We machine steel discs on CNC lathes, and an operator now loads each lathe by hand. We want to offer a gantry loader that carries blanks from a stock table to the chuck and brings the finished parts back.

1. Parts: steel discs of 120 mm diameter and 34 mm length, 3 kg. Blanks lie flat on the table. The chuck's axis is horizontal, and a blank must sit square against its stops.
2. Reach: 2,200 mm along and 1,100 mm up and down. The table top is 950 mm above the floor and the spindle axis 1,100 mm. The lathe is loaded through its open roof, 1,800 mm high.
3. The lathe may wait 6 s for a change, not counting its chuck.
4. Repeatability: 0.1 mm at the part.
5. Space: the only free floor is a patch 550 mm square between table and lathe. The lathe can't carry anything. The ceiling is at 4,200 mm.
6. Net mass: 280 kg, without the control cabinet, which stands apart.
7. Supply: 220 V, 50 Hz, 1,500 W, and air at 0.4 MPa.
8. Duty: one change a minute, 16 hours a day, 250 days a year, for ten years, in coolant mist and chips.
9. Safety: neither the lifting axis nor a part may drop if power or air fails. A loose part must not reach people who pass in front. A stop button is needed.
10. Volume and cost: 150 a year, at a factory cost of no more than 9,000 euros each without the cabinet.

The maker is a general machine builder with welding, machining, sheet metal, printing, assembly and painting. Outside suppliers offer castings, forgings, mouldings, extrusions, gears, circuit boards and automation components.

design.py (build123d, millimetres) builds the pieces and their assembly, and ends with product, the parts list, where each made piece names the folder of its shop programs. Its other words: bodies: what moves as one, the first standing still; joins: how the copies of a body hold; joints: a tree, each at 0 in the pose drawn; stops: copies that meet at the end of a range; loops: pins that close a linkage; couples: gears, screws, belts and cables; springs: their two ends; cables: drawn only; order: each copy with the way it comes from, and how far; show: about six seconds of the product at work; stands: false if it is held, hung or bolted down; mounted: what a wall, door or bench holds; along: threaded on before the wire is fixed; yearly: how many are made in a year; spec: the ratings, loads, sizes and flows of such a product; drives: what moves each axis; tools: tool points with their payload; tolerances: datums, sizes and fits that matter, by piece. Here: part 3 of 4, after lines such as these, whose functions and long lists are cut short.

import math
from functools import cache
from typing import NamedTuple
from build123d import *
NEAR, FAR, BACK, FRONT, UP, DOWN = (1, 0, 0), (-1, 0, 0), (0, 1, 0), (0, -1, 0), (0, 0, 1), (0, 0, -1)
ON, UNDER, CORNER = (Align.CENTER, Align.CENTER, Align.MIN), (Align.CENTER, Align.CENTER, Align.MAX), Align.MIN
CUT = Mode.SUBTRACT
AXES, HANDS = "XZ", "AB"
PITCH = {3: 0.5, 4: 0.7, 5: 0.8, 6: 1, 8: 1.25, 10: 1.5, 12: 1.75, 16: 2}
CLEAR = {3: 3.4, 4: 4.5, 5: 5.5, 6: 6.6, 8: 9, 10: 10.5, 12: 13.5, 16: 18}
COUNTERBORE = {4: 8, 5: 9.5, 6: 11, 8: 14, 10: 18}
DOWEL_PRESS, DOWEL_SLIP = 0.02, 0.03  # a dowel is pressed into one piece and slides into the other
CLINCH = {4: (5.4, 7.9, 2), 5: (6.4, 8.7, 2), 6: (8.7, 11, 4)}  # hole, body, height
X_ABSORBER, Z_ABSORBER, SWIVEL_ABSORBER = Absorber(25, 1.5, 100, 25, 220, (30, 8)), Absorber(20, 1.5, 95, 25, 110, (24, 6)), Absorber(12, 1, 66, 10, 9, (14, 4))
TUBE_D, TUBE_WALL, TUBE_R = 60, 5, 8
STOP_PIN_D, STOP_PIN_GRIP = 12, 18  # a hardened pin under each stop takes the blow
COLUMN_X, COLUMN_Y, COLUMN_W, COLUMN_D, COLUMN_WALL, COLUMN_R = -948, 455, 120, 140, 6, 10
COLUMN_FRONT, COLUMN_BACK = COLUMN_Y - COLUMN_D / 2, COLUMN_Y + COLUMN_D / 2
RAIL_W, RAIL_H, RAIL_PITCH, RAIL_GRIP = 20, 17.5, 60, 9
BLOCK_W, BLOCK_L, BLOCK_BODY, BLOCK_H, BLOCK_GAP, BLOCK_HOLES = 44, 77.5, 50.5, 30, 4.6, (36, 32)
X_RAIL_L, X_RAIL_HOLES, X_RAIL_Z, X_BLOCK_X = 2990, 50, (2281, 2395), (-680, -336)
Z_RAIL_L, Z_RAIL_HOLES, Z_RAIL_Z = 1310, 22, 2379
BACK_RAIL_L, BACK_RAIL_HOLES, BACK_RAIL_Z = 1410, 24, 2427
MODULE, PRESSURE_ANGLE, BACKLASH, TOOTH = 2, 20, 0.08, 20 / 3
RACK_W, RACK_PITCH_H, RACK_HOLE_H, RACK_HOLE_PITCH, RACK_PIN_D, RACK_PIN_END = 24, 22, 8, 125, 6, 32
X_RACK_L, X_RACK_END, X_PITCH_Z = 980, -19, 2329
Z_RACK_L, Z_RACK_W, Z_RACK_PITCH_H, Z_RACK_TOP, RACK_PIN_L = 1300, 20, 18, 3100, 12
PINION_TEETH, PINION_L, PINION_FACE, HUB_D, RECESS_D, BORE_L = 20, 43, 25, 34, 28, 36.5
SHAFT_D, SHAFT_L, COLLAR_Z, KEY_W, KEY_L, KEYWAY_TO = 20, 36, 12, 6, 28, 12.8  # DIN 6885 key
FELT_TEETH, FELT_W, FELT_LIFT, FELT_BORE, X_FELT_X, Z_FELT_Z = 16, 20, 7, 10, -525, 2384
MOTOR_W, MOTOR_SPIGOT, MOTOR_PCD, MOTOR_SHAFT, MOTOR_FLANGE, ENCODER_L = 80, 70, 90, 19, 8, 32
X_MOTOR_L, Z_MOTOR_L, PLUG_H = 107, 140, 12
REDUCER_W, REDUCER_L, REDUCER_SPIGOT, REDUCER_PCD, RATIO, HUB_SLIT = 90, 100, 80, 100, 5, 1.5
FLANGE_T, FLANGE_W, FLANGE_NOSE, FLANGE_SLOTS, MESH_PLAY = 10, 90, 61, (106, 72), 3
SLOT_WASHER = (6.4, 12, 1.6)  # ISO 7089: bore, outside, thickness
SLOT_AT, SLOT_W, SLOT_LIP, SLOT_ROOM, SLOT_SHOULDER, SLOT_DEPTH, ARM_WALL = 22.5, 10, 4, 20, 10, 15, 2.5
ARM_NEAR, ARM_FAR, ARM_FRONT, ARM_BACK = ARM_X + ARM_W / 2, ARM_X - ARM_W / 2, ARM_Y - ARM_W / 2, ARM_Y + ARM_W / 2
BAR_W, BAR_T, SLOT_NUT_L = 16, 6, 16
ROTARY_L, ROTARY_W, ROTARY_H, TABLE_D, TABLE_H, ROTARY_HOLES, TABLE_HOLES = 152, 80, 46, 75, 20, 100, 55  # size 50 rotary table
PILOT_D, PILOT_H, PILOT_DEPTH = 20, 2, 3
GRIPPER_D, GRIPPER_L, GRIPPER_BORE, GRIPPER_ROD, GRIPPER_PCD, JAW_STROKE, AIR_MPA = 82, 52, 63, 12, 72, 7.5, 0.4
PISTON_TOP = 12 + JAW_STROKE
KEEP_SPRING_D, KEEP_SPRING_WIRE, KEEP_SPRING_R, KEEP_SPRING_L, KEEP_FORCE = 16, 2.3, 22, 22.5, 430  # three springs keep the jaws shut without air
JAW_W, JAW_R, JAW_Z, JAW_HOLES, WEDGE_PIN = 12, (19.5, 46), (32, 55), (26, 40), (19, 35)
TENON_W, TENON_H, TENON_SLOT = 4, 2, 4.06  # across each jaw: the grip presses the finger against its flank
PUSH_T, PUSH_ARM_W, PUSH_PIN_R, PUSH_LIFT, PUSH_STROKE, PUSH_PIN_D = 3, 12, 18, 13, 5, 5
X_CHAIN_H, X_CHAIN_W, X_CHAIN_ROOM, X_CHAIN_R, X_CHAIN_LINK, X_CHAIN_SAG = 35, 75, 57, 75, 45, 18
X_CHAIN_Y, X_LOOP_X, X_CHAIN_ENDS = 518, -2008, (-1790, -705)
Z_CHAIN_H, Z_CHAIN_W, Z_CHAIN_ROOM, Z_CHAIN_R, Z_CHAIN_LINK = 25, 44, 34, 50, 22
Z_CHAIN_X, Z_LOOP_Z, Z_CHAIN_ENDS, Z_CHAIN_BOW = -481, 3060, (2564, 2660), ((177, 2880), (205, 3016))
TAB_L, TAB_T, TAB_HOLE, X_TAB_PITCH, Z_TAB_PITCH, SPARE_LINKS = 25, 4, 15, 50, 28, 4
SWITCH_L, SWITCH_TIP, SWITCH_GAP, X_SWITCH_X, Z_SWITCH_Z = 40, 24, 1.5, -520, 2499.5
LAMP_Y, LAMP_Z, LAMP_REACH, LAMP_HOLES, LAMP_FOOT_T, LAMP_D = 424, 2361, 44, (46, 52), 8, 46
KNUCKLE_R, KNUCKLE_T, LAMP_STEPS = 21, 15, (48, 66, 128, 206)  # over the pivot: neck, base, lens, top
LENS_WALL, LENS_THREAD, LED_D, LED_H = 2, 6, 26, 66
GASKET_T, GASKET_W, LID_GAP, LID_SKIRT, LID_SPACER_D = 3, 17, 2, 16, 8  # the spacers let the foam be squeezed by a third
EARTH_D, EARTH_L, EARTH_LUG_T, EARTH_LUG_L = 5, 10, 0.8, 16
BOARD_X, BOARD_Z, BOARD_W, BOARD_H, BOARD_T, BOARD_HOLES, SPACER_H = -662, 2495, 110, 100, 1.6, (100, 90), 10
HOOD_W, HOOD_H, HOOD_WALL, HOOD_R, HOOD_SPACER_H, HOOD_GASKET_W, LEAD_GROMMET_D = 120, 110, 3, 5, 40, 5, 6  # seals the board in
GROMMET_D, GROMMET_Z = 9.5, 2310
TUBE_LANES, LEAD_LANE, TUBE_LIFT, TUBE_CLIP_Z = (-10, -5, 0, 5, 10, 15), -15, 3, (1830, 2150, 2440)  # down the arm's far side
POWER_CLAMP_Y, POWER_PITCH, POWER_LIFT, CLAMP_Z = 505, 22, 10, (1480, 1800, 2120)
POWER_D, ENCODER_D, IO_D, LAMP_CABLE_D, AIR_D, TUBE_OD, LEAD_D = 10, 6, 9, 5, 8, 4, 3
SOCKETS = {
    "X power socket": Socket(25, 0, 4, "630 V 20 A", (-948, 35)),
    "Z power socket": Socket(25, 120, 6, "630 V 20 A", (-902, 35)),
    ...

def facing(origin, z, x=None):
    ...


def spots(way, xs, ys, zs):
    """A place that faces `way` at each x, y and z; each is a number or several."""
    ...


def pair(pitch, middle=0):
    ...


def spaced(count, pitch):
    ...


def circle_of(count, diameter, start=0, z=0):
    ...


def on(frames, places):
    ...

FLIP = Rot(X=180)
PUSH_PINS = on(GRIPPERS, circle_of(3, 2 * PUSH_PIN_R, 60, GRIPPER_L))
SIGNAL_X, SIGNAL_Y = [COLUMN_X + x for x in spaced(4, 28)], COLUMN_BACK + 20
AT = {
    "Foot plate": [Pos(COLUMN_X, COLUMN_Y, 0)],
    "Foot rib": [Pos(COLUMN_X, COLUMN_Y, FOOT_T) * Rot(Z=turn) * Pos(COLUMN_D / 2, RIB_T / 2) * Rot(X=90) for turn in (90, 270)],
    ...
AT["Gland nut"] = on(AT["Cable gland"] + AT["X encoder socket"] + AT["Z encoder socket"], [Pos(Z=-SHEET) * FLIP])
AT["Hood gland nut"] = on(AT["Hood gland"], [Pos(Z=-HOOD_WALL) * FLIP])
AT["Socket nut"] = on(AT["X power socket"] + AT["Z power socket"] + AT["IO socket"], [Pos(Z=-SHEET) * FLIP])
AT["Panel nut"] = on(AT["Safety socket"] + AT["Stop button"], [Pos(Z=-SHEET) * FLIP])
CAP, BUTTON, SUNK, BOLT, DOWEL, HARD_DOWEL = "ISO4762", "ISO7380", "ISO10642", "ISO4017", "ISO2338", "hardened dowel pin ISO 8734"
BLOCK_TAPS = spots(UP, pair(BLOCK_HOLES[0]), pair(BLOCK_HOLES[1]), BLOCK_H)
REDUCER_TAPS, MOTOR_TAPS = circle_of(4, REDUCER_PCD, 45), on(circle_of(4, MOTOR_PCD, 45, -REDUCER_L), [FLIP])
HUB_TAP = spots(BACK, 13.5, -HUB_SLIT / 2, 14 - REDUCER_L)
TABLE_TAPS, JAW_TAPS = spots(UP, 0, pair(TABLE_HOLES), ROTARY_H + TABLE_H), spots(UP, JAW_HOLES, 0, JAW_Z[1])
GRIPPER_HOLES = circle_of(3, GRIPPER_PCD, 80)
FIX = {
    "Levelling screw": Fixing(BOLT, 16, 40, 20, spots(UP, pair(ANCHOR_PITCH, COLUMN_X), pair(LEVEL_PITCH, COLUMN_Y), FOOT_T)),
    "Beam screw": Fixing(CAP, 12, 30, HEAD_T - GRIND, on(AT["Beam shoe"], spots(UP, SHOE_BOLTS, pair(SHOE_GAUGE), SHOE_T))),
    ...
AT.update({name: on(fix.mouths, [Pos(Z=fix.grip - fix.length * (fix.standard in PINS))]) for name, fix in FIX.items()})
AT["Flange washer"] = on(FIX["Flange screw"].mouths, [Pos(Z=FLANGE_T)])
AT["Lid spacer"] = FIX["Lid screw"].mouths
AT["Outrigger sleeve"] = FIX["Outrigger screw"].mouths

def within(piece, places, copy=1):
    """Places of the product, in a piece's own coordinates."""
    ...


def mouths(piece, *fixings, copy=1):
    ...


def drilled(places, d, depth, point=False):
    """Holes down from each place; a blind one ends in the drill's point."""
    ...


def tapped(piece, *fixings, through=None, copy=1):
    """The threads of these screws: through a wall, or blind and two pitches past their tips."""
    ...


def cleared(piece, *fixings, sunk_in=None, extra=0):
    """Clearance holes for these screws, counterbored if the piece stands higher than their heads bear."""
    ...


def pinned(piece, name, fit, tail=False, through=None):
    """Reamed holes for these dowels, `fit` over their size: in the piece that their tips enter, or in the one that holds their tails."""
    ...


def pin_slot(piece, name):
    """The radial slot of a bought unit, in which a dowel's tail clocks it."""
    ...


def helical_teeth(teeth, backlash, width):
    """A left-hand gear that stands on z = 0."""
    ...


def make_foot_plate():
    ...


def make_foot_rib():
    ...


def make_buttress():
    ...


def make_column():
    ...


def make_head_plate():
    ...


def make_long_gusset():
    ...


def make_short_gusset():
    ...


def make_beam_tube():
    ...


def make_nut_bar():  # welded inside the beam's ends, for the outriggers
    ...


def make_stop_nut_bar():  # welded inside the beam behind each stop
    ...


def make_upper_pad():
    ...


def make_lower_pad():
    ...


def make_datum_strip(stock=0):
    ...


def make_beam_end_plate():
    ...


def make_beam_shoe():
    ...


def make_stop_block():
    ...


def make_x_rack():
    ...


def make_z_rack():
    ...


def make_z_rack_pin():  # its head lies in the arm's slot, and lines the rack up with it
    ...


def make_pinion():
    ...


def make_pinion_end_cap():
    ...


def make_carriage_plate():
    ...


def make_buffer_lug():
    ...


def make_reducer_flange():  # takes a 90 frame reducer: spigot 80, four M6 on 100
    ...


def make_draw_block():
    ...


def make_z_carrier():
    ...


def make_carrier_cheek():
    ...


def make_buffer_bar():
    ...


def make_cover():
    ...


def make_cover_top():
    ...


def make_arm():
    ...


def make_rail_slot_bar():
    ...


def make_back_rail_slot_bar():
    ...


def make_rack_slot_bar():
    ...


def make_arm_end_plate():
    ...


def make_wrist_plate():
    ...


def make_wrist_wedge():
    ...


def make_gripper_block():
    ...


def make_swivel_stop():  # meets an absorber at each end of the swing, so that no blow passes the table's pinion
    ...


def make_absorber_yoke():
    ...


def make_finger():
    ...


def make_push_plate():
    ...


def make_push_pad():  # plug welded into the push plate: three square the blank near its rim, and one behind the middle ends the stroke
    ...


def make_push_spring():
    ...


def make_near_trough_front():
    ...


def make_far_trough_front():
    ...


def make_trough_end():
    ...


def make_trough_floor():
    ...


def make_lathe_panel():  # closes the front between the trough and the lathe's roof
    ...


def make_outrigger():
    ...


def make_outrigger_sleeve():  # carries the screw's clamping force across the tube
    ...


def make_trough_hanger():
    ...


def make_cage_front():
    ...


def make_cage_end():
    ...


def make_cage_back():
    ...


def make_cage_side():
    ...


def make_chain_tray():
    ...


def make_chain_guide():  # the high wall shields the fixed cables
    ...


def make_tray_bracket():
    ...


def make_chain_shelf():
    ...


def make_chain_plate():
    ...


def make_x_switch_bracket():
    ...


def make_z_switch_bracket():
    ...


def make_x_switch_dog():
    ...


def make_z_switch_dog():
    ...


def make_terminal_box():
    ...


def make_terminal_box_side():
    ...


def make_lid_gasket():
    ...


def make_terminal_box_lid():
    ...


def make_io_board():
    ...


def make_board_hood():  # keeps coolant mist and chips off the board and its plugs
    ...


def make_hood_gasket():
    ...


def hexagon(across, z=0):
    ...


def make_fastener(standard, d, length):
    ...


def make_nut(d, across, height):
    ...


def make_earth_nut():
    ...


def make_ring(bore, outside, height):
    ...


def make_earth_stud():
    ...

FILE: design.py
@cache
def make_earth_lug():
    with BuildPart() as lug:
        Cylinder(EARTH_D, EARTH_LUG_T, align=ON)
        Box(EARTH_LUG_L, 4.5, EARTH_LUG_T, align=(Align.MIN, Align.CENTER, Align.MIN))
        with Locations((EARTH_LUG_L, 0)):  # crimp barrel
            Box(7, 4.5, 4, align=(Align.MAX, Align.CENTER, Align.MIN))
        Hole(EARTH_D / 2 + 0.15)
    return lug.part


@cache
def make_clinch_nut(d):
    hole, body, height = CLINCH[d]
    with BuildPart() as nut:
        Cylinder(body / 2, height, align=ON)
        Cylinder(hole / 2, 0.9, align=UNDER)
        Hole(d / 2)
    return nut.part


@cache
def make_slot_nut(d):
    with BuildPart() as nut:
        Box(SLOT_NUT_L, SLOT_ROOM - 1, BAR_T, align=UNDER)
        Hole(d / 2)
    return nut.part


def rail_section(play=0.0):
    side, waist, top = RAIL_W / 2 + play, RAIL_W / 2 - 3 + play, RAIL_H + play
    half = [(side, 0), (side, 5), (waist, 8), (waist, 10), (side, 13), (side, top - 2), (side - 2, top)]
    with BuildSketch(Plane.YZ) as section:
        Polygon(*half, *((-y, z) for y, z in half[::-1]), align=None)
    return section.sketch


@cache
def make_rail(length, count):
    with BuildPart() as rail:
        extrude(rail_section(), length / 2, both=True)
        holes = spots(UP, spaced(count, RAIL_PITCH), 0, RAIL_H)
        drilled(holes, 6, RAIL_H)
        drilled(holes, COUNTERBORE[5], RAIL_H - RAIL_GRIP)
    return rail.part


@cache
def make_guide_block():
    with BuildPart() as block:
        with Locations((0, 0, BLOCK_GAP)):
            Box(BLOCK_BODY, BLOCK_W, BLOCK_H - BLOCK_GAP, align=ON)
            Box(BLOCK_L, BLOCK_W - 1, BLOCK_H - BLOCK_GAP - 1, align=ON)  # return caps and wipers
        with Locations(*spots(NEAR, BLOCK_L / 2, 0, BLOCK_H - 6)):  # grease nipple
            Cylinder(3, 6, align=ON)
        extrude(rail_section(0.03), BLOCK_L, both=True, mode=CUT)
        drilled(BLOCK_TAPS, 5, 6)
    return block.part


@cache
def make_absorber(kind, pushed_in=False):
    with BuildPart() as absorber:
        Cylinder(kind.d / 2, kind.length, align=UNDER)
        chamfer(absorber.edges().filter_by(GeomType.CIRCLE), kind.pitch / 2)
        extrude(hexagon(kind.d // 3, -kind.length), kind.d / 4, mode=CUT)
        if not pushed_in:
            Cylinder(0.2 * kind.d, kind.stroke, align=ON)
            fillet(absorber.edges().group_by(Axis.Z)[-1], 1)
    return absorber.part


def make_swivel_shock_absorber():
    return make_absorber(SWIVEL_ABSORBER, pushed_in=True)


def rounds(steps, play=0.0, mode=Mode.ADD):
    """Cylinders on the z axis, each as (diameter, from, to)."""
    for d, low, high in steps:
        with Locations((0, 0, low - play)):
            Cylinder(d / 2 + play, high - low + 2 * play, align=ON, mode=mode)


OUTPUT_STEPS = [(56, -50, -30), (25, -30, COLLAR_Z), (SHAFT_D, COLLAR_Z, COLLAR_Z + SHAFT_L)]  # planet carrier, journal, shaft
INPUT_STEPS = [(44, 5 - REDUCER_L, -58), (14, -58, -50.5)]  # clamp hub, sun


@cache
def make_reducer_case():
    with BuildPart() as case:
        with BuildSketch():
            RectangleRounded(REDUCER_W, REDUCER_W, 8)
        extrude(amount=-12)
        with BuildSketch(Plane.XY.offset(-REDUCER_L)):
            RectangleRounded(MOTOR_W, MOTOR_W, 7)
        extrude(amount=36)
        rounds([(MOTOR_W - 1, -REDUCER_L, 0), (REDUCER_SPIGOT - 0.03, 0, FLANGE_T - 2)])
        chamfer(case.edges().group_by(Axis.Z)[-1], 0.5)
        rounds([*OUTPUT_STEPS, *INPUT_STEPS], 0.05, CUT)
        rounds([(MOTOR_SPIGOT, -REDUCER_L, 4 - REDUCER_L), (24, -REDUCER_L, 6 - REDUCER_L)], mode=CUT)
        drilled(on(HUB_TAP, [FLIP]), 10, MOTOR_W)  # way for the key to the hub screw
        drilled(REDUCER_TAPS, 6, 12)
        drilled(MOTOR_TAPS, 6, 15)
    return case.part


@cache
def make_reducer_output():
    with BuildPart() as shaft:
        rounds(OUTPUT_STEPS)
        chamfer(shaft.edges().group_by(Axis.Z)[-1], 0.5)
        with Locations(within("Reducer output", AT["Pinion key"])[0]):
            add(make_pinion_key(), mode=CUT)
        drilled([Pos(Z=COLLAR_Z + SHAFT_L)], 6, 16)
    return shaft.part


@cache
def make_reducer_input():
    with BuildPart() as hub:
        rounds(INPUT_STEPS)
        rounds([(MOTOR_SHAFT, -REDUCER_L, 37 - REDUCER_L)], mode=CUT)
        with Locations((MOTOR_SHAFT, 0, -REDUCER_L)):
            Box(2 * MOTOR_SHAFT, HUB_SLIT, 30, align=ON, mode=CUT)
        cleared("Reducer input", "Hub screw", sunk_in=MOTOR_W / 2)
        tapped("Reducer input", "Hub screw", through=MOTOR_W / 2)
    return hub.part


@cache
def make_pinion_key():
    with BuildPart() as key:
        with BuildSketch():
            SlotOverall(KEY_L, KEY_W)
        extrude(amount=KEY_W)
    return key.part


def rotor_steps(length):
    return [(MOTOR_SHAFT, -14, 35), (46, -62, -14), (15, 12 - length, -62)]  # shaft, magnets, encoder stub


def motor_plugs(length):
    """Where the power plug and the encoder plug stand along a motor."""
    return ENCODER_L + 16 - length, 14 - length


@cache
def make_motor_stator(length):
    with BuildPart() as motor:
        with BuildSketch():
            RectangleRounded(MOTOR_W, MOTOR_W, 7)
        extrude(amount=ENCODER_L - length)
        with BuildSketch(Plane.XY.offset(-MOTOR_FLANGE)):  # corner flutes for the screws
            with GridLocations(MOTOR_W, MOTOR_W, 2, 2):
                RectangleRounded(30, 30, 6.5)
        extrude(amount=-length, mode=CUT)
        with BuildSketch(Plane.XY.offset(-length)) as cap:  # encoder cap
            Rectangle(MOTOR_W - 10, MOTOR_W - 10)
            chamfer(cap.vertices(), 14)
        extrude(amount=ENCODER_L)
        chamfer(motor.edges().group_by(Axis.Z)[0], 3)
        with BuildSketch(Plane.XY.offset(ENCODER_L + 10 - length)):  # seam of the end shield
            Rectangle(MOTOR_W + 2, MOTOR_W + 2)
            Rectangle(MOTOR_W - 2, MOTOR_W - 2, mode=CUT)
        extrude(amount=1, mode=CUT)
        with Locations(*((MOTOR_W / 2 + PLUG_H, 0, z) for z in motor_plugs(length))):
            Box(PLUG_H + 6, 26, 18, align=(Align.MAX, Align.CENTER, Align.CENTER))
        rounds([(MOTOR_SPIGOT - 0.03, 0, 3)])
        rounds(rotor_steps(length), 0.05, CUT)
        rounds(rotor_steps(length)[1:2], 0.5, CUT)  # air gap
        drilled(circle_of(4, MOTOR_PCD, 45), CLEAR[6], MOTOR_FLANGE)
    return motor.part


@cache
def make_motor_rotor(length):
    with BuildPart() as rotor:
        rounds(rotor_steps(length))
        chamfer(rotor.edges().group_by(Axis.Z)[-1], 0.5)
    return rotor.part


@cache
def make_felt_pinion():
    with BuildPart() as wheel:
        add(helical_teeth(FELT_TEETH, 2 * BACKLASH, FELT_W))
        Hole(FELT_BORE / 2 + 0.05)
    return wheel.part


@cache
def make_felt_pinion_axle():
    top = FELT_LIFT + FELT_W + 0.2
    with BuildPart() as axle:
        rounds([(8, -14, 0), (FELT_BORE, 0, top), (14, top, top + 1.5)])
        extrude(hexagon(13), FELT_LIFT - 1.5)
        rounds([(13, 0, FELT_LIFT - 0.2)])
        rounds([(TUBE_OD, -14, FELT_LIFT + FELT_W / 2)], mode=CUT)  # oil way
    return axle.part


TABLE_STEPS = [(26, 6, 32), (50, 32, 39), (40, 39, ROTARY_H + 1), (TABLE_D, ROTARY_H + 1, ROTARY_H + TABLE_H)]  # pinion, bearing, neck, table


@cache
def make_rotary_body():
    with BuildPart() as body:
        Box(ROTARY_L, ROTARY_W, ROTARY_H, align=ON)
        chamfer(body.edges().filter_by(Axis.X), 2)
        with Locations(*((0, y, z) for y in pair(ROTARY_W) for z in pair(14, ROTARY_H / 2))):  # switch grooves
            Box(ROTARY_L - 20, 8, 4.5, mode=CUT)
        with Locations(*spots(NEAR, ROTARY_L / 2, pair(40), ROTARY_H / 2)):  # angle screws, set back behind the outer stops
            Cylinder(8, 5, align=ON)
            Cylinder(5, 14, align=ON)
        Cylinder(PILOT_D / 2 - 0.02, PILOT_H, align=UNDER)
        rounds(TABLE_STEPS, 0.05, CUT)
        cleared("Rotary body", "Rotary screw", sunk_in=ROTARY_H)
        tapped("Rotary body", "Yoke screw, thread lock", through=10)
        pinned("Rotary body", "Yoke dowel", DOWEL_SLIP)
        pin_slot("Rotary body", "Rotary dowel")
    return body.part


@cache
def make_rotary_table():
    top = ROTARY_H + TABLE_H
    with BuildPart() as table:
        rounds([*TABLE_STEPS, (PILOT_D - 0.04, top, top + PILOT_H)])
        drilled(TABLE_TAPS, 8, 10)
        pin_slot("Rotary table", "Table dowel")
    return table.part


def jaw_section(play=0.0):
    with BuildSketch(Plane.YZ) as tee:
        with Locations((0, sum(JAW_Z) / 2)):
            Rectangle(JAW_W + 2 * play, JAW_Z[1] - JAW_Z[0] + 2 * play)
        with Locations((0, JAW_Z[0] + 9)):
            Rectangle(JAW_W + 6 + 2 * play, 6 + 2 * play)
    return tee.sketch


@cache
def make_gripper_body():
    with BuildPart() as body:
        Cylinder(GRIPPER_D / 2, GRIPPER_L, align=ON)
        chamfer(body.edges().filter_by(GeomType.CIRCLE), 0.5)
        Cylinder(PILOT_D / 2 - 0.02, PILOT_H, align=UNDER)
        for turn in circle_of(3, 0):
            extrude(turn * Pos(X=7) * jaw_section(0.03), GRIPPER_D / 2, mode=CUT)
        rounds([(22, GRIPPER_L - 4, GRIPPER_L)])  # centre cap
        rounds([(GRIPPER_BORE, 4, PISTON_TOP), (GRIPPER_ROD + 0.06, 4, 47)], mode=CUT)
        with Locations(*circle_of(3, 24, z=22)):  # ways of the wedges
            Box(24, 4.4, 25, align=ON, mode=CUT)
        drilled(circle_of(3, 2 * KEEP_SPRING_R, 60, PISTON_TOP + KEEP_SPRING_L), KEEP_SPRING_D + 0.5, KEEP_SPRING_L)
        pin_slot("Gripper body", "Gripper dowel")
        holes = on(GRIPPER_HOLES, [Pos(Z=GRIPPER_L)])
        drilled(holes, CLEAR[4], GRIPPER_L)
        drilled(holes, COUNTERBORE[4], GRIPPER_L - FIX["Gripper screw"].grip)
        drilled(within("Gripper body", PUSH_PINS[:3]), 4, 8)
    return body.part


@cache
def make_gripper_piston():
    with BuildSketch(Plane.XZ) as wedge:
        with Locations((0, 30.5)):
            Rectangle(23.5, 16, align=CORNER)
        with Locations((WEDGE_PIN[0] - JAW_STROKE / 2, WEDGE_PIN[1] + JAW_STROKE / 2)):
            SlotCenterToCenter(JAW_STROKE * math.sqrt(2) + 1, 4.06, rotation=-45, mode=CUT)
    with BuildPart() as piston:
        rounds([(GRIPPER_BORE - 0.06, 4 + JAW_STROKE, PISTON_TOP), (GRIPPER_ROD, 12, 46.5)])
        for turn in circle_of(3, 0):
            extrude(turn * wedge.sketch, 2, both=True)
    return piston.part


@cache
def make_gripper_jaw():
    heel = WEDGE_PIN[0] - 4
    with BuildPart() as jaw:
        extrude(Pos(X=heel) * jaw_section(), JAW_R[1] - heel)
        with Locations((0, 0, 47)):
            Box(2 * JAW_R[0], 2 * JAW_W, 10, align=ON, mode=CUT)  # passes under the centre cap
            Box(2 * (24 + JAW_STROKE), 4.4, 20, align=UNDER, mode=CUT)  # fork round the wedge
        with Locations(*spots(BACK, WEDGE_PIN[0], 0, WEDGE_PIN[1])):
            Cylinder(2, JAW_W)
        with Locations((sum(JAW_HOLES) / 2, 0, JAW_Z[1])):
            Box(TENON_W - DOWEL_SLIP, JAW_W, TENON_H - 0.2, align=ON)
        drilled(JAW_TAPS, 4, 8)
    return jaw.part


@cache
def make_shoulder_screw():
    shoulder = PUSH_LIFT + PUSH_T
    with BuildPart() as screw:
        rounds([(4, -6, 0), (PUSH_PIN_D, 0, shoulder), (8, shoulder, shoulder + 2.5)])
        extrude(hexagon(2.5, shoulder + 2.5), -2, mode=CUT)
    return screw.part


def link_pins(path, link):
    count = round(path.length / link)
    return [(path @ (k / count), path % (k / count)) for k in range(count + 1)]


@cache
def x_chain_pins():
    """From the tray round the loop to the carriage; the upper run sags."""
    r, (fixed, moving) = X_CHAIN_R, (x - X_LOOP_X for x in X_CHAIN_ENDS)
    with BuildLine() as path:
        Line((fixed, -r), (0, -r))
        ThreePointArc((0, -r), (-r, 0), (0, r))
        Spline((0, r), (5 * r, r - X_CHAIN_SAG), tangents=((1, 0), (1, 0)))
        Line((5 * r, r - X_CHAIN_SAG), (moving - 6 * r, r - X_CHAIN_SAG))
        Spline((moving - 6 * r, r - X_CHAIN_SAG), (moving - r, r), tangents=((1, 0), (1, 0)))
        Line((moving - r, r), (moving, r))
    return link_pins(path.wire(), X_CHAIN_LINK)


@cache
def z_chain_pins():
    """From the carriage over the loop to the arm."""
    r, (fixed, moving) = Z_CHAIN_R, (z - Z_LOOP_Z for z in Z_CHAIN_ENDS)
    middle = AT["Z energy chain"][0].position.Y
    front = ARM_FRONT + Z_CHAIN_H / 2 - middle
    with BuildLine() as path:
        Line((r, fixed), (r, 0))
        loop = CenterArc((0, 0), r, 0, 150)
        Spline(loop @ 1, *((y - middle, z - Z_LOOP_Z) for y, z in Z_CHAIN_BOW[::-1]), (front, moving + 3 * Z_CHAIN_LINK), tangents=(loop % 1, (0, -1)))
        Line((front, moving + 3 * Z_CHAIN_LINK), (front, moving))
    return link_pins(path.wire(), Z_CHAIN_LINK)


def energy_chain(pins, height, width, room, tab_sides, tab_pitch):
    """Side plates and cross bars link by link, and a screw tab at each end, left (1) or right (-1) of the way the chain runs."""
    frames = [facing(p, UP, way) for p, way in pins]
    link = (pins[1][0] - pins[0][0]).length
    band = lambda h: [*((f * Pos(Y=-h / 2)).position for f in frames), *((f * Pos(Y=h / 2)).position for f in frames[::-1])]
    with BuildPart() as chain:
        with BuildSketch():
            Polygon(*band(height), align=None)
        extrude(amount=width / 2, both=True)
        with BuildSketch():
            Polygon(*band(height - 2 * TAB_T), align=None)
            with Locations(*frames[1:-1]):
                Rectangle(0.45 * link, height + 4)
        extrude(amount=room / 2, both=True, mode=CUT)
        with Locations(*on(frames[1:-1], [Pos(Z=z) for z in pair(width)])):  # joints between the links
            Box(1.5, height + 4, 2, mode=CUT)
        for frame, way, side in zip((frames[0], frames[-1]), (-1, 1), tab_sides):
            with Locations(frame * Pos(way * TAB_L / 2, side * (height - TAB_T) / 2)):
                Box(TAB_L, TAB_T, width)
            drilled(on([frame], spots((0, side, 0), way * TAB_HOLE, side * height / 2, pair(tab_pitch))), CLEAR[5], TAB_T)
    return chain.part


@cache
def make_x_energy_chain():
    return energy_chain(x_chain_pins(), X_CHAIN_H, X_CHAIN_W, X_CHAIN_ROOM, (1, -1), X_TAB_PITCH)


@cache
def make_z_energy_chain():
    return energy_chain(z_chain_pins(), Z_CHAIN_H, Z_CHAIN_W, Z_CHAIN_ROOM, (-1, -1), Z_TAB_PITCH)


@cache
def make_proximity_switch():
    with BuildPart() as switch:
        rounds([(8, -SWITCH_L, 0), (5, -SWITCH_L - 5, -SWITCH_L)])
    return switch.part


@cache
def make_lamp_foot():
    with BuildPart() as foot:
        with BuildSketch():
            RectangleRounded(LAMP_HOLES[0] + 14, LAMP_HOLES[1] + 16, 7)
        extrude(amount=LAMP_FOOT_T)
        with BuildSketch(Plane.YZ):
            with Locations((0, LAMP_REACH)):
                Circle(KNUCKLE_R)
            Rectangle(30, LAMP_REACH, align=(Align.CENTER, Align.MIN))
        extrude(amount=KNUCKLE_T)
        with Locations(*spots(FAR, 0, 0, LAMP_REACH)):  # pivot bolt
            Cylinder(4, KNUCKLE_T, align=ON)
            with Locations((0, 0, KNUCKLE_T)):
                Cylinder(7, 3, align=UNDER)
        cleared("Lamp foot", "Lamp screw")
    return foot.part

@cache
def make_lamp_body():
    neck, base, lens, _ = LAMP_STEPS
    with BuildPart() as body:
        with BuildSketch(Plane.XZ):
            Polygon((0, 0), (13, 0), (10, neck), (7, neck), (7, base), (LAMP_D / 2 - 4, base), (LAMP_D / 2, base + 25), (LAMP_D / 2, lens), (0, lens), align=None)
        revolve()
        rounds([(LAMP_D - 2 * LENS_WALL, lens, lens + LENS_THREAD), (LED_D, lens, lens + LED_H)])  # the lens's thread, and the diffuser over the LEDs
        drilled(spots(FRONT, 0, 0, 0), 2 * KNUCKLE_R + 1, KNUCKLE_R)
        with Locations(*spots(FRONT, 0, 0, 0)):
            Cylinder(KNUCKLE_R, KNUCKLE_T, align=ON)
        fillet(body.edges().filter_by(GeomType.CIRCLE).filter_by(lambda e: abs(e.arc_center.Y + KNUCKLE_T) < 0.01), 1)
        drilled(spots(FRONT, 0, -KNUCKLE_T, 0), 8.1, KNUCKLE_T)
        drilled(spots(FRONT, 0, -KNUCKLE_T, 0), 18, 3)
    return body.part


@cache
def make_lamp_lens():
    with BuildPart() as lens:
        rounds([(LAMP_D, *LAMP_STEPS[2:])])
        fillet(lens.edges().group_by(Axis.Z)[-1], 5)
        offset(amount=-LENS_WALL, openings=lens.faces().sort_by(Axis.Z)[0])
    return lens.part


@cache
def make_terminal_strip():
    with BuildPart() as strip:
        Box(96, 35, 1, align=ON)  # DIN rail
        Box(64, 60, 48, align=ON)
        with Locations(*((x, 0, 48) for x in spaced(11, 5.2))):
            Box(0.6, 60, 6, mode=CUT)
        cleared("Terminal strip", "Terminal strip screw")
    return strip.part


@cache
def make_stop_button():
    with BuildPart() as button:
        rounds([(21, -45, -12), (22, -12, 0), (30, 0, 10), (18, 10, 18), (40, 18, 30)])
        fillet(button.edges().group_by(Axis.Z)[-1], 6)
    return button.part


@cache
def make_socket(name):
    d, key = SOCKETS[name][:2]
    with BuildPart() as socket:
        rounds([(d, -16, 0), (d + 7, 0, 4), (d + 1, 4, 22)])
        rounds([(d - 3, 8, 22)], mode=CUT)
        with Locations(*circle_of(1, d - 4, key, 8)):
            Box(2, 2, 12, align=ON)
    return socket.part


@cache
def make_cable_gland():
    with BuildPart() as gland:
        rounds([(16, -8, 0), (15.2, 0, 7), (21.2, 5.5, 25)])
        fillet(gland.edges().group_by(Axis.Z)[-1], 3)
        extrude(hexagon(19), 3.5)
        Hole(POWER_D / 2)
    return gland.part


@cache
def make_grommet(hole, wall, bore):
    with BuildPart() as grommet:
        rounds([(hole + 1.5, -wall - 1.5, -wall), (hole, -wall, 0), (hole + 5, 0, 2)])
        Hole(bore / 2)
    return grommet.part


@cache
def make_cable_clamp(offsets, diameters, lift):
    with BuildPart() as clamp:
        Box(2 * offsets[-1] + 16, 16, lift + 8, align=ON)
        for x, d in zip(offsets, diameters):
            drilled(spots(BACK, x, 8, lift), d, 16)
        drilled([Pos(Z=FIX["Clamp screw"].grip) * FLIP], COUNTERBORE[5], lift)
        Hole(CLEAR[5] / 2)
    return clamp.part


@cache
def make_tube_clip():
    with BuildPart() as clip:
        Box(38, 10, 2 * TUBE_LIFT, align=ON)
        Box(SLOT_W, 10, SLOT_LIP, align=UNDER)
        with Locations((0, 0, -SLOT_LIP)):  # hammer foot
            Box(SLOT_ROOM - 4, 10, 3, align=UNDER)
        drilled(spots(BACK, TUBE_LANES, 5, TUBE_LIFT), TUBE_OD, 10)
        drilled(spots(BACK, LEAD_LANE, 5, TUBE_LIFT), LEAD_D, 10)
    return clip.part


@cache
def make_spacer(height):
    with BuildPart() as spacer:
        extrude(hexagon(5.5), height)
        Cylinder(1.5, 6, align=UNDER)
        drilled([Pos(Z=height)], 3, 6)
    return spacer.part


@cache
def make_valve_bank():
    with BuildPart() as bank:
        Box(96, 50, 10, align=ON)
        Box(70, 50, 22, align=ON)  # manifold
        with Locations(*((x, 0, 22) for x in spaced(3, 20))):
            Box(18, 76, 26, align=ON)
        cleared("Valve bank", "Valve screw")
    return bank.part


@cache
def make_lubricator():
    with BuildPart() as oiler:
        Box(46, 60, 3, align=ON)
        Box(30, 20, 20, align=ON)
        with Locations(*spots(BACK, 0, -10, 30)):
            Cylinder(24, 90, align=ON)
        cleared("Lubricator", "Lubricator screw")
    return oiler.part


@cache
def make_filter_regulator():
    with BuildPart() as unit:
        with Locations((0, 10)):
            Box(80, 60, 3, align=ON)
        Box(80, 40, 52, align=ON)  # shut-off valve and regulator
        for way, d, length in ((BACK, 32, 65), (FRONT, 38, 110)):  # knob, bowl
            with Locations(*spots(way, 0, 0, 30)):
                Cylinder(d / 2, length, align=ON)
        rounds([(38, 52, 70)])  # gauge with pressure switch
        cleared("Filter regulator", "Regulator screw")
    return unit.part


def placed(name, piece=None):
    return [at * (piece or make_fastener(*FIX[name][:3])) for at in AT[name]]


if __name__ == "__main__":
    assembly = Compound(children=[
        *placed("Foot plate", make_foot_plate()),  # Foot plate
        *placed("Foot rib", make_foot_rib()),  # Foot rib
        *placed("Buttress", make_buttress()),  # Buttress
        *placed("Column", make_column()),  # Column
        *placed("Head plate", make_head_plate()),  # Head plate
        *placed("Long gusset", make_long_gusset()),  # Long gusset
        *placed("Short gusset", make_short_gusset()),  # Short gusset
        *placed("Beam tube", make_beam_tube()),  # Beam tube
        *placed("Upper pad", make_upper_pad()),  # Upper pad
        *placed("Lower pad", make_lower_pad()),  # Lower pad
        *placed("Datum strip", make_datum_strip()),  # Datum strip
        *placed("Beam end plate", make_beam_end_plate()),  # Beam end plate
        *placed("Beam shoe", make_beam_shoe()),  # Beam shoe
        *placed("Nut bar", make_nut_bar()),  # Nut bar
        *placed("Stop nut bar", make_stop_nut_bar()),  # Stop nut bar
        *placed("X rail", make_rail(X_RAIL_L, X_RAIL_HOLES)),  # X rail
        *placed("X guide block", make_guide_block()),  # X guide block
        *placed("X rack", make_x_rack()),  # X rack
        *placed("Stop block", make_stop_block()),  # Stop block
        *placed("Carriage plate", make_carriage_plate()),  # Carriage plate
        *placed("Buffer lug", make_buffer_lug()),  # Buffer lug
        *placed("X shock absorber", make_absorber(X_ABSORBER)),  # X shock absorber
        *placed("X absorber nut", make_nut(X_ABSORBER.d, *X_ABSORBER.nut)),  # X absorber nut
        *placed("Reducer flange", make_reducer_flange()),  # Reducer flange
        *placed("Flange washer", make_ring(*SLOT_WASHER)),  # Flange washer
        *placed("Draw block", make_draw_block()),  # Draw block
        *placed("Reducer case", make_reducer_case()),  # Reducer case
        *placed("Reducer input", make_reducer_input()),  # Reducer input
        *placed("Reducer output", make_reducer_output()),  # Reducer output
        *placed("Pinion key", make_pinion_key()),  # Pinion key
        *placed("Pinion", make_pinion()),  # Pinion
        *placed("Pinion end cap", make_pinion_end_cap()),  # Pinion end cap
        *placed("X motor stator", make_motor_stator(X_MOTOR_L)),  # X motor stator
        *placed("X motor rotor", make_motor_rotor(X_MOTOR_L)),  # X motor rotor
        *placed("Z motor stator", make_motor_stator(Z_MOTOR_L)),  # Z motor stator
        *placed("Z motor rotor", make_motor_rotor(Z_MOTOR_L)),  # Z motor rotor
        *placed("Felt pinion axle", make_felt_pinion_axle()),  # Felt pinion axle
        *placed("Felt pinion", make_felt_pinion()),  # Felt pinion
        *placed("Z carrier", make_z_carrier()),  # Z carrier
        *placed("Carrier cheek", make_carrier_cheek()),  # Carrier cheek
        *placed("Buffer bar", make_buffer_bar()),  # Buffer bar
        *placed("Z shock absorber", make_absorber(Z_ABSORBER)),  # Z shock absorber
        *placed("Z absorber nut", make_nut(Z_ABSORBER.d, *Z_ABSORBER.nut)),  # Z absorber nut
        *placed("Z guide block", make_guide_block()),  # Z guide block
        *placed("Z back guide block", make_guide_block()),  # Z back guide block
        *placed("Cover", make_cover()),  # Cover
        *placed("Cover top", make_cover_top()),  # Cover top
        *placed("Arm", make_arm()),  # Arm
        *placed("Z rail", make_rail(Z_RAIL_L, Z_RAIL_HOLES)),  # Z rail
        *placed("Rail slot bar", make_rail_slot_bar()),  # Rail slot bar
        *placed("Z back rail", make_rail(BACK_RAIL_L, BACK_RAIL_HOLES)),  # Z back rail
        *placed("Back rail slot bar", make_back_rail_slot_bar()),  # Back rail slot bar
        *placed("Z rack", make_z_rack()),  # Z rack
        *placed("Z rack pin", make_z_rack_pin()),  # Z rack pin
        *placed("Rack slot bar", make_rack_slot_bar()),  # Rack slot bar
        *placed("Arm end plate", make_arm_end_plate()),  # Arm end plate
        *placed("Wrist plate", make_wrist_plate()),  # Wrist plate
        *placed("Wrist wedge", make_wrist_wedge()),  # Wrist wedge
        *placed("Rotary body", make_rotary_body()),  # Rotary body
        *placed("Rotary table", make_rotary_table()),  # Rotary table
        *placed("Gripper block", make_gripper_block()),  # Gripper block
        *placed("Swivel stop", make_swivel_stop()),  # Swivel stop
        *placed("Absorber yoke", make_absorber_yoke()),  # Absorber yoke
        *placed("Swivel shock absorber", make_swivel_shock_absorber()),  # Swivel shock absorber
        *placed("Swivel absorber nut", make_nut(SWIVEL_ABSORBER.d, *SWIVEL_ABSORBER.nut)),  # Swivel absorber nut
        *placed("Gripper body", make_gripper_body()),  # Gripper body
        *placed("Gripper piston", make_gripper_piston()),  # Gripper piston
        *placed("Gripper spring", make_ring(KEEP_SPRING_D - 2 * KEEP_SPRING_WIRE, KEEP_SPRING_D, KEEP_SPRING_L)),  # Gripper spring
        *placed("Gripper jaw", make_gripper_jaw()),  # Gripper jaw
        *placed("Finger", make_finger()),  # Finger
        *placed("Push plate", make_push_plate()),  # Push plate
        *placed("Push pad", make_push_pad()),  # Push pad
        *placed("Push spring", make_push_spring()),  # Push spring
        *placed("Shoulder screw", make_shoulder_screw()),  # Shoulder screw
        *placed("Near trough front", make_near_trough_front()),  # Near trough front
        *placed("Far trough front", make_far_trough_front()),  # Far trough front
        *placed("Trough end", make_trough_end()),  # Trough end
        *placed("Trough floor", make_trough_floor()),  # Trough floor
        *placed("Lathe panel", make_lathe_panel()),  # Lathe panel
        *placed("Outrigger", make_outrigger()),  # Outrigger
        *placed("Outrigger sleeve", make_outrigger_sleeve()),  # Outrigger sleeve
        *placed("Trough hanger", make_trough_hanger()),  # Trough hanger
        *placed("Cage front", make_cage_front()),  # Cage front
        *placed("Cage end", make_cage_end()),  # Cage end
        *placed("Cage back", make_cage_back()),  # Cage back
        *placed("Cage side", make_cage_side()),  # Cage side
        *placed("Chain tray", make_chain_tray()),  # Chain tray
        *placed("Chain guide", make_chain_guide()),  # Chain guide
        *placed("Tray bracket", make_tray_bracket()),  # Tray bracket
        *placed("Chain shelf", make_chain_shelf()),  # Chain shelf
        *placed("X energy chain", make_x_energy_chain()),  # X energy chain
        *placed("Z energy chain", make_z_energy_chain()),  # Z energy chain
        *placed("Chain plate", make_chain_plate()),  # Chain plate
        *placed("X switch bracket", make_x_switch_bracket()),  # X switch bracket
        *placed("Z switch bracket", make_z_switch_bracket()),  # Z switch bracket
        *placed("Proximity switch", make_proximity_switch()),  # Proximity switch
        *placed("Switch nut", make_nut(8, 13, 4)),  # Switch nut
        *placed("X switch dog", make_x_switch_dog()),  # X switch dog
        *placed("Z switch dog", make_z_switch_dog()),  # Z switch dog
        *placed("Lamp foot", make_lamp_foot()),  # Lamp foot
        *placed("Lamp body", make_lamp_body()),  # Lamp body
        *placed("Lamp lens", make_lamp_lens()),  # Lamp lens
        *placed("Terminal box", make_terminal_box()),  # Terminal box
        *placed("Terminal box lid", make_terminal_box_lid()),  # Terminal box lid
        *placed("Terminal box side", make_terminal_box_side()),  # Terminal box side
        *placed("Lid gasket", make_lid_gasket()),  # Lid gasket
        *placed("Lid spacer", make_ring(CLEAR[4], LID_SPACER_D, LID_GAP)),  # Lid spacer
        *placed("Earth stud", make_earth_stud()),  # Earth stud
        *placed("Earth lug", make_earth_lug()),  # Earth lug
        *placed("Earth nut", make_earth_nut()),  # Earth nut
        *placed("Tube clip", make_tube_clip()),  # Tube clip
        *placed("Terminal strip", make_terminal_strip()),  # Terminal strip
        *placed("Stop button", make_stop_button()),  # Stop button
        *placed("X power socket", make_socket("X power socket")),  # X power socket
        *placed("Z power socket", make_socket("Z power socket")),  # Z power socket
        *placed("IO socket", make_socket("IO socket")),  # IO socket
        *placed("Safety socket", make_socket("Safety socket")),  # Safety socket
        *placed("X encoder socket", make_socket("X encoder socket")),  # X encoder socket
        *placed("Z encoder socket", make_socket("Z encoder socket")),  # Z encoder socket
        *placed("Cable gland", make_cable_gland()),  # Cable gland
        *placed("Grommet", make_grommet(GROMMET_D, TUBE_WALL, LAMP_CABLE_D + 1)),  # Grommet
        *placed("Power cable clamp", make_cable_clamp(pair(POWER_PITCH), (POWER_D, POWER_D), POWER_LIFT)),  # Power cable clamp
        *placed("Signal cable clamp", make_cable_clamp(tuple(x - COLUMN_X for x in SIGNAL_X), (ENCODER_D, ENCODER_D, IO_D, LAMP_CABLE_D), SIGNAL_Y - COLUMN_BACK)),  # Signal cable clamp
        *placed("IO board", make_io_board()),  # IO board
        *placed("Board spacer", make_spacer(SPACER_H)),  # Board spacer
        *placed("Hood spacer", make_spacer(HOOD_SPACER_H)),  # Hood spacer
        *placed("Board hood", make_board_hood()),  # Board hood
        *placed("Hood gasket", make_hood_gasket()),  # Hood gasket
        *placed("Hood gland", make_cable_gland()),  # Hood gland
        *placed("Hood gland nut", make_nut(16, 20, 5)),  # Hood gland nut
        *placed("Hood grommet", make_grommet(LEAD_GROMMET_D, HOOD_WALL, LEAD_D)),  # Hood grommet
        *placed("Valve bank", make_valve_bank()),  # Valve bank
        *placed("Lubricator", make_lubricator()),  # Lubricator
        *placed("Filter regulator", make_filter_regulator()),  # Filter regulator
        *placed("Cage clinch nut", make_clinch_nut(6)),  # Cage clinch nut
        *placed("Floor clinch nut", make_clinch_nut(5)),  # Floor clinch nut
        *placed("Lid clinch nut", make_clinch_nut(4)),  # Lid clinch nut
        *placed("Slot nut M6", make_slot_nut(6)),  # Slot nut M6
        *placed("Slot nut M4", make_slot_nut(4)),  # Slot nut M4
        *placed("Gland nut", make_nut(16, 20, 5)),  # Gland nut
        *placed("Panel nut", make_nut(22, 27, 5)),  # Panel nut
        *placed("Socket nut", make_nut(25, 30, 5)),  # Socket nut
        *placed("Levelling screw"),  # Levelling screw
        *placed("Beam screw"),  # Beam screw
        *placed("Beam dowel"),  # Beam dowel
        *placed("X rail screw"),  # X rail screw
        *placed("X rack screw"),  # X rack screw
        *placed("X stop screw"),  # X stop screw
        *placed("X stop pin"),  # X stop pin
        *placed("X block screw"),  # X block screw
        *placed("Lug screw"),  # Lug screw
        *placed("Lug dowel"),  # Lug dowel
        *placed("Reducer screw, thread lock"),  # Reducer screw, thread lock
        *placed("Motor screw"),  # Motor screw
        *placed("Hub screw"),  # Hub screw
        *placed("Pinion screw, thread lock"),  # Pinion screw, thread lock
        *placed("Flange screw"),  # Flange screw
        *placed("Draw block screw"),  # Draw block screw
        *placed("Draw screw"),  # Draw screw
        *placed("Carrier screw"),  # Carrier screw
        *placed("Carrier dowel"),  # Carrier dowel
        *placed("Back block screw"),  # Back block screw
        *placed("Side block screw"),  # Side block screw
        *placed("Cheek screw"),  # Cheek screw
        *placed("Cheek dowel"),  # Cheek dowel
        *placed("Buffer bar screw"),  # Buffer bar screw
        *placed("Buffer bar dowel"),  # Buffer bar dowel
        *placed("Z rail screw"),  # Z rail screw
        *placed("Z rack screw"),  # Z rack screw
        *placed("Arm stop screw"),  # Arm stop screw
        *placed("Arm stop pin"),  # Arm stop pin
        *placed("End plate screw, thread lock"),  # End plate screw, thread lock
        *placed("Wrist screw, thread lock"),  # Wrist screw, thread lock
        *placed("Wrist dowel"),  # Wrist dowel
        *placed("Wedge screw, thread lock"),  # Wedge screw, thread lock
        *placed("Wedge dowel"),  # Wedge dowel
        *placed("Rotary screw"),  # Rotary screw
        *placed("Rotary dowel"),  # Rotary dowel
        *placed("Yoke screw, thread lock"),  # Yoke screw, thread lock
        *placed("Yoke dowel"),  # Yoke dowel
        *placed("Table screw"),  # Table screw
        *placed("Table dowel"),  # Table dowel
        *placed("Swivel stop screw, thread lock"),  # Swivel stop screw, thread lock
        *placed("Swivel stop dowel"),  # Swivel stop dowel
        *placed("Gripper screw"),  # Gripper screw
        *placed("Gripper dowel"),  # Gripper dowel
        *placed("Finger screw"),  # Finger screw
        *placed("Cover screw"),  # Cover screw
        *placed("Outrigger screw"),  # Outrigger screw
        *placed("Trough screw"),  # Trough screw
        *placed("Hanger screw"),  # Hanger screw
        *placed("Floor screw"),  # Floor screw
        *placed("Cage screw"),  # Cage screw
        *placed("Cage stay screw"),  # Cage stay screw
        *placed("Tray screw"),  # Tray screw
        *placed("Shelf screw, thread lock"),  # Shelf screw, thread lock
        *placed("X chain screw"),  # X chain screw
        *placed("Z chain screw"),  # Z chain screw
        *placed("Chain plate screw"),  # Chain plate screw
        *placed("Switch bracket screw, thread lock"),  # Switch bracket screw, thread lock
        *placed("X dog screw"),  # X dog screw
        *placed("Z dog screw"),  # Z dog screw
        *placed("Lamp screw"),  # Lamp screw
        *placed("Box screw"),  # Box screw
        *placed("Terminal strip screw"),  # Terminal strip screw
        *placed("Lid screw"),  # Lid screw
        *placed("Board screw"),  # Board screw
        *placed("Valve screw"),  # Valve screw
        *placed("Lubricator screw"),  # Lubricator screw
        *placed("Regulator screw"),  # Regulator screw
        *placed("Clamp screw"),  # Clamp screw
    ])


# ---------------------------------------------------------------- product
def each(*names):
    return [f"{name}-{k + 1}" for name in names for k in range(len(AT[name]))]


def share(k, *names, of=2):
    """The copies that belong to one of several like units: to the X or Z drive, to one gripper, to one jaw."""
    return [copy for name in names for copy in each(name)[k * len(AT[name]) // of:(k + 1) * len(AT[name]) // of]]


def place_of(copy):
    name, _, number = copy.rpartition("-")
    return AT[name][int(number) - 1]


def xyz(vector):
    return [round(v, 5) for v in vector]


def point(place, x=0, y=0, z=0):
    return xyz((place * Pos(x, y, z)).position)


def heading(place, way=UP):
    return xyz(Vector(point(place, *way)) - place.position)


def made(material, finish, *names):
    return {name: {"folder": name.lower().replace(" ", "_"), "material": material, "finish": finish} for name in names}


def bought(name, finish, material, grams, threads=()):
    return {"bought": name, "finish": finish, "material": material, "grams": grams, "threads": list(threads)}


def thread(places, d, length, male=False, pitch=None):
    return [{"male": male, "d": d, "pitch": pitch or PITCH[d], "from": point(at), "to": point(at, z=-length)} for at in places]


def absorber_pieces(axis, kind, grams, nut_grams):
    size = f"M{kind.d} x {kind.pitch}"
    return {f"{axis} shock absorber": bought(f"hydraulic shock absorber {size}, {kind.stroke} mm stroke, {kind.joules} J a stroke, with end stop", BLACK, "steel", grams,
                                             thread(ORIGIN, kind.d, kind.length, male=True, pitch=kind.pitch)),
            f"{axis} absorber nut": bought(f"shock absorber lock nut {size}", BLACK, "steel", nut_grams, thread([Pos(Z=kind.nut[1])], kind.d, kind.nut[1], pitch=kind.pitch))}


PAINT, PALE, ANODISED, BLACK, ZINC = "#b4bcb9 paint", "#e2dfda paint", "aluminium", "blackened steel", "zinc steel"
RAIL_SET = "size 20 profile rail guide HGH20CA, {} long, {}"
X_GUIDE, SIDE_GUIDE, BACK_GUIDE = RAIL_SET.format(X_RAIL_L, "two ball blocks"), RAIL_SET.format(Z_RAIL_L, "one ball block"), RAIL_SET.format(BACK_RAIL_L, "two ball blocks")
RACK = "helical rack, module 2, 19.53 deg right hand, {0} x {0} x {1}, C45 induction hardened and ground, quality 6"
SERVO = "AC servo motor 220 V 750 W, 2.39 N m, 3000 rpm rated, 6000 rpm max, 17 bit multi-turn absolute encoder"
BRAKE_SERVO = SERVO + ", spring-applied 24 V brake 4 N m"
REDUCER = "planetary reducer 5:1, 90 frame, with output bearings and lip seal"
ROTARY_UNIT = "pneumatic rotary actuator, twin rack and pinion, size 50, bore 25, 3.7 N m at 0.4 MPa, 180 deg, with table bearing, seat for outer absorbers, throttle fittings and two reed switches"
GRIPPER_UNIT = f"pneumatic three-jaw wedge gripper, cylinder bore {GRIPPER_BORE}, 15 mm stroke, with {KEEP_FORCE} N closing springs, pilot-operated non-return valve on its ports, push-in fittings and reed switch"
LAMP = "LED signal lamp 24 V 3 W, three colours, on a folding foot with torque hinge"
FELT_UNIT = "felt lubricating pinion, module 2, 16 teeth, on its axle"
ORIGIN, LENS_SEAT = [Location()], [Pos(Z=LAMP_STEPS[2] + LENS_THREAD)]

PIECES = {
    **made("mild steel S235", PAINT, "Foot plate", "Foot rib", "Buttress", "Column", "Head plate", "Long gusset", "Short gusset", "Beam tube", "Upper pad", "Lower pad",
           "Datum strip", "Beam end plate", "Beam shoe", "Nut bar", "Stop nut bar", "Outrigger", "Outrigger sleeve", "Chain shelf"),
    **made("steel DC01", PAINT, "Cover", "Cover top", "Near trough front", "Far trough front", "Trough end", "Trough floor", "Lathe panel", "Trough hanger", "Cage front",
           "Cage end", "Cage back", "Cage side", "Terminal box", "Terminal box side", "Terminal box lid"),
    **made("steel DC01", PALE, "Chain tray", "Chain guide"),
    **made("mild steel S235", PALE, "Tray bracket"),
    **made("foam", "black rubber", "Lid gasket", "Hood gasket"),
    **made("PA12", "grey plastic", "Board hood"),
    **made("steel DC01", ZINC, "X switch bracket", "Z switch bracket"),
    **made("mild steel S235", ZINC, "Rail slot bar", "Back rail slot bar", "Rack slot bar", "X switch dog", "Z switch dog"),
    **made("mild steel S235", BLACK, "Push plate", "Push pad"),
    **made("steel C45", BLACK, "Buffer lug", "Swivel stop", "Finger", "Pinion end cap"),
    **made("aluminium 6061-T6", ANODISED, "Stop block", "Carriage plate", "Reducer flange", "Draw block", "Z carrier", "Carrier cheek", "Buffer bar",
           "Arm end plate", "Wrist plate", "Wrist wedge", "Gripper block", "Absorber yoke", "Chain plate"),
    **made("aluminium 6063-T6", ANODISED, "Arm"),
    **made("spring steel", "steel", "Push spring"),
    **made("FR4", "green plastic", "IO board"),
    "X rail": bought(X_GUIDE, "steel", "steel", round(2.21 * X_RAIL_L)),
    "X guide block": bought(X_GUIDE, "steel", "steel", 300, thread(BLOCK_TAPS, 5, 6)),
    "Z rail": bought(SIDE_GUIDE, "steel", "steel", round(2.21 * Z_RAIL_L)),
    "Z guide block": bought(SIDE_GUIDE, "steel", "steel", 300, thread(BLOCK_TAPS, 5, 6)),
    "Z back rail": bought(BACK_GUIDE, "steel", "steel", round(2.21 * BACK_RAIL_L)),
    "Z back guide block": bought(BACK_GUIDE, "steel", "steel", 300, thread(BLOCK_TAPS, 5, 6)),
    "X rack": bought(RACK.format(RACK_W, X_RACK_L), BLACK, "steel", 3950),
    "Z rack": bought(RACK.format(Z_RACK_W, Z_RACK_L), BLACK, "steel", 3550),
    "Z rack pin": bought("stepped locating pin 6 / 10, hardened", "steel", "steel", 5),
    "Pinion": bought(f"helical pinion, module 2, {PINION_TEETH} teeth, 19.53 deg left hand, bore 20 with keyway, 16MnCr5 case hardened and ground, quality 6", BLACK, "steel", 270),
    **absorber_pieces("X", X_ABSORBER, 290, 18),
    **absorber_pieces("Z", Z_ABSORBER, 170, 9),
    **absorber_pieces("Swivel", SWIVEL_ABSORBER, 40, 2),
    "Reducer case": bought(REDUCER, "aluminium", "aluminium", 1900, thread(REDUCER_TAPS, 6, 12) + thread(MOTOR_TAPS, 6, 15)),
    "Reducer input": bought(REDUCER, "steel", "steel", 200, thread(HUB_TAP, 5, 14)),
    "Reducer output": bought(REDUCER, "steel", "steel", 600, thread([Pos(Z=COLLAR_Z + SHAFT_L)], 6, 16)),
    "Pinion key": bought("parallel key DIN 6885 A 6 x 6 x 28", "steel", "steel", 8),
    "X motor stator": bought(SERVO, "#55565c paint", "aluminium", 1500),
    "X motor rotor": bought(SERVO, "steel", "steel", 700),
    "Z motor stator": bought(BRAKE_SERVO, "#55565c paint", "aluminium", 2100),
    "Z motor rotor": bought(BRAKE_SERVO, "steel", "steel", 750),
    "Felt pinion axle": bought(FELT_UNIT, "steel", "steel", 25, thread(ORIGIN, 8, 14, male=True)),
    "Felt pinion": bought(FELT_UNIT, "white felt", "felt", 8),
    "Rotary body": bought(ROTARY_UNIT, "aluminium", "aluminium", 1700, thread(mouths("Rotary body", "Yoke screw, thread lock"), 6, 10)),
    "Rotary table": bought(ROTARY_UNIT, "aluminium", "aluminium", 380, thread(TABLE_TAPS, 8, 10)),
    "Gripper body": bought(GRIPPER_UNIT, "aluminium", "aluminium", 570, thread(circle_of(3, 2 * PUSH_PIN_R, 60, GRIPPER_L), 4, 8)),
    "Gripper piston": bought(GRIPPER_UNIT, "steel", "steel", 130),
    "Gripper spring": bought(GRIPPER_UNIT, "steel", "steel", 10),
    "Gripper jaw": bought(GRIPPER_UNIT, "steel", "steel", 40, thread(JAW_TAPS, 4, 8)),
    "Shoulder screw": bought("low-head shoulder screw 5 x 16, M4", BLACK, "steel", 4, thread(ORIGIN, 4, 6, male=True)),
    "X energy chain": bought("energy chain 25 x 57, R75, with end links and strain relief combs", "#2b2c2f plastic", "PA6-GF30", 1800),
    "Z energy chain": bought("energy chain 18 x 34, R50, with end links and strain relief combs", "#2b2c2f plastic", "PA6-GF30", 550),
    "Proximity switch": bought("inductive proximity switch M8, 2 mm range, 24 V, PNP", "steel", "stainless steel", 15, thread(ORIGIN, 8, SWITCH_L, male=True, pitch=1)),
    "Switch nut": {"bought": "ISO4035 M8x1"},  # a pair sets each switch's gap
    "Lamp foot": bought(LAMP, "#e4e6dc plastic", "ABS", 60),
    "Lamp body": bought(LAMP, "#e4e6dc plastic", "ABS", 130, thread(LENS_SEAT, LAMP_D - 2 * LENS_WALL, LENS_THREAD, male=True, pitch=1)),
    "Lamp lens": bought(LAMP, "clear", "PC", 30, thread(LENS_SEAT, LAMP_D - 2 * LENS_WALL, LENS_THREAD, pitch=1)),
    "Terminal strip": bought("terminal strip 500 V 24 A, twelve blocks of three levels, with earth terminals on a DIN rail", "grey plastic", "PA6 V0", 220),
    "Stop button": bought("emergency stop button 22 mm, sealed front and back, two NC contacts, 24 V", "red plastic", "PA6", 60, thread(ORIGIN, 22, 12, male=True, pitch=1.5)),
    **{name: bought(f"screened round panel connector M{s.thread}, {s.poles} poles, {s.rating}, key at {s.key} deg", "steel", "zinc", round(s.thread ** 2 / 8),
                    thread(ORIGIN, s.thread, 16, male=True, pitch=1.5)) for name, s in SOCKETS.items()},
    "Socket nut": bought("panel lock nut M25 x 1.5", "steel", "brass", 12, thread([Pos(Z=5)], 25, 5, pitch=1.5)),
    "Panel nut": bought("panel lock nut M22 x 1.5", "steel", "brass", 10, thread([Pos(Z=5)], 22, 5, pitch=1.5)),
    **{name: {"bought": "GLAND M16", "finish": "black plastic"} for name in ("Cable gland", "Hood gland")},
    **{name: bought("gland lock nut M16 x 1.5", "steel", "brass", 6, thread([Pos(Z=5)], 16, 5, pitch=1.5)) for name in ("Gland nut", "Hood gland nut")},
    "Hood grommet": bought("sealing grommet for a 6 mm hole and a 3 mm lead", "black rubber", "rubber NBR", 0.3),
    "Grommet": bought("rubber grommet for a 9.5 mm hole", "black rubber", "rubber NBR", 1),
    "Power cable clamp": bought("cable clamp, two ways", "black plastic", "PA6", 8),
    "Signal cable clamp": bought("cable clamp, four ways", "black plastic", "PA6", 35),
    **{name: bought(f"hexagon spacer M3 x {height}, male and female", "brass", "brass", height / 5, thread(ORIGIN, 3, 6, male=True) + thread([Pos(Z=height)], 3, 6))
       for name, height in (("Board spacer", SPACER_H), ("Hood spacer", HOOD_SPACER_H))},
    "Valve bank": bought("manifold with one 5/3 closed-centre valve and two 5/2 double solenoid valves, 24 V 1 W, 0.8 MPa", "aluminium", "aluminium", 410),
    "Lubricator": bought("spring-fed automatic lubricator 125 cm3, two outlets", "white plastic", "PA6", 250),
    "Filter regulator": bought("air filter regulator G1/4, 1 MPa, with lockable valve, gauge and 24 V pressure switch", "aluminium", "aluminium", 520),
    "Flange washer": {"bought": "ISO7089 M6"},
    "Lid spacer": bought("spacer ring 8 x 4.5 x 2", "brass", "brass", 0.6),
    "Earth stud": {"bought": f"STUD M{EARTH_D}x{EARTH_L}"},
    "Earth lug": bought("crimp ring terminal M5, 2.5 mm2", "steel", "copper", 1),
    "Earth nut": {"bought": f"ISO7040 M{EARTH_D}"},
    "Tube clip": bought("twist-in tube clip for slot 10, seven ways", "black plastic", "PA6", 3),
    "Cage clinch nut": {"bought": "CLINCH M6"},
    "Floor clinch nut": {"bought": "CLINCH M5"},
    "Lid clinch nut": {"bought": "CLINCH M4"},
    "Slot nut M6": bought("T-slot nut, slot 10, M6", ZINC, "steel", 16, thread(ORIGIN, 6, BAR_T)),
    "Slot nut M4": bought("T-slot nut, slot 10, M4", ZINC, "steel", 17, thread(ORIGIN, 4, BAR_T)),
    **{name: {"bought": f"{fix.standard} {'' if fix.standard == DOWEL else 'M'}{fix.d}x{fix.length}", "finish": BLACK} for name, fix in FIX.items() if fix.standard != HARD_DOWEL},
    **{name: bought(f"{HARD_DOWEL} {STOP_PIN_D} x {FIX[name].length}", "steel", "steel", grams) for name, grams in (("X stop pin", 31), ("Arm stop pin", 44))},
}

JAW_NAMES = [f"jaw {hand}{k}" for hand in HANDS for k in (1, 2, 3)]
